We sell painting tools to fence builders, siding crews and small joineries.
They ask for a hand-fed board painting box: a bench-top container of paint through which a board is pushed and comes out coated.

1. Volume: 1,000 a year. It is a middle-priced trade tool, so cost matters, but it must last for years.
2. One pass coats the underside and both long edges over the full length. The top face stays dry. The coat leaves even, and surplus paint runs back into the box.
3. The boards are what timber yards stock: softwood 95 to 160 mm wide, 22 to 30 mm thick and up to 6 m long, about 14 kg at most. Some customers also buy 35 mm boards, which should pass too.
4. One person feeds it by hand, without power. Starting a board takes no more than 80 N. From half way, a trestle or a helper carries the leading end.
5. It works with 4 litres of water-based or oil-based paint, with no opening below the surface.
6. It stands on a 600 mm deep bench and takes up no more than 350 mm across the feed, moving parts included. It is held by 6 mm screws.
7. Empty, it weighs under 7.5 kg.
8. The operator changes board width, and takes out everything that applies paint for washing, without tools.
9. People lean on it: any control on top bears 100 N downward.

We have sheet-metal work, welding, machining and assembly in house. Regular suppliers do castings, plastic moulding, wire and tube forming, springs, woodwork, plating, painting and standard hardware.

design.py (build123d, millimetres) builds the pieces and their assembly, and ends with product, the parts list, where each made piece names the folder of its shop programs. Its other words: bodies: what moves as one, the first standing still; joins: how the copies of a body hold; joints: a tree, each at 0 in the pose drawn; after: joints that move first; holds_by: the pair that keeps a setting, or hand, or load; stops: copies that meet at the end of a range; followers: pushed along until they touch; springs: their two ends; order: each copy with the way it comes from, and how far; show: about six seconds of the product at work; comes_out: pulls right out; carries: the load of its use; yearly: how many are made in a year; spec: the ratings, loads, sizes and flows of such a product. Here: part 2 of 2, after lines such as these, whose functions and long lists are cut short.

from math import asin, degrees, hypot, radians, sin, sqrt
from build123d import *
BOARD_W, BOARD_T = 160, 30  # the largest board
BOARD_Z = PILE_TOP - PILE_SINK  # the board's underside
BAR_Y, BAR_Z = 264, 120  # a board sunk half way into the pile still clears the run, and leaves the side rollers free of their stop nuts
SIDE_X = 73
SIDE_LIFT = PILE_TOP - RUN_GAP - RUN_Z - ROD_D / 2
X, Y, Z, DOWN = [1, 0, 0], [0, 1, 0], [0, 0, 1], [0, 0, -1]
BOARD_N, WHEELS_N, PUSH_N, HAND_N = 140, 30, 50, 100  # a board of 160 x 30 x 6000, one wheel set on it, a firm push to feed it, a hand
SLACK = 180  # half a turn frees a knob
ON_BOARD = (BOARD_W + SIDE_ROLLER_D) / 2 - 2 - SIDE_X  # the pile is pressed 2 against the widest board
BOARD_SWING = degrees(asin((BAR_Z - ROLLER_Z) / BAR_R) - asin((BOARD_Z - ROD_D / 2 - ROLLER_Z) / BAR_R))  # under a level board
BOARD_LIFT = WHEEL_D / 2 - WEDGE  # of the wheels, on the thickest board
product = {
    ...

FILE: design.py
    "show": [
        {"move": {"left bridge knob": SLACK, "right bridge knob": SLACK}, "seconds": 0.4},
        {"move": {"left width": ON_BOARD, "right width": ON_BOARD}, "seconds": 0.8},
        {"move": {"left bridge knob": 0, "right bridge knob": 0}, "seconds": 0.4},
        {"move": {"frame": round(BOARD_SWING, 1), "entry lift.slide": BOARD_LIFT}, "seconds": 1},
        {"move": {"exit lift.slide": BOARD_LIFT, "long roller": 200, "left roller.turn": -200, "right roller.turn": 200,
                  **{f"wheel {n}": 200 for n in (4, 5, 6)}}, "seconds": 0.7, "steady": True},
        {"move": {"long roller": 720, "left roller.turn": -720, "right roller.turn": 720,
                  **{f"wheel {n}": 520 if n <= 3 else 720 for n in range(1, 7)}}, "seconds": 1.8, "steady": True},
        {"move": {"frame": 0, "entry lift.slide": 0, "exit lift.slide": 0}, "seconds": 1},
    ],
    # it stands by itself, and is screwed to a bench through the four floor holes for use
    "carries": [{"on": ["Long roller-1"], "newtons": BOARD_N + WHEELS_N}, {"on": ["Brush block-1"], "newtons": BOARD_N / 2 + WHEELS_N}],

    "spec": {"size": [None, 310, 204], "grams": 7400,
             "work": [{"drive": "frame", "by": "hand", "out": "left roller.slide", "travel": SIDE_LIFT, "newtons": 3}],
             "loads": [{"on": "Lifting frame-1", "newtons": BOARD_N / 2, "way": DOWN, "at": [0, BAR_Y, BAR_Z]},
                       {"on": "Upright axle-2", "newtons": PUSH_N, "way": [0, -1, 0], "at": [SIDE_X, 0, BOARD_Z + BOARD_T / 2]},
                       {"on": "Knob-2", "newtons": HAND_N, "way": DOWN}]},
}
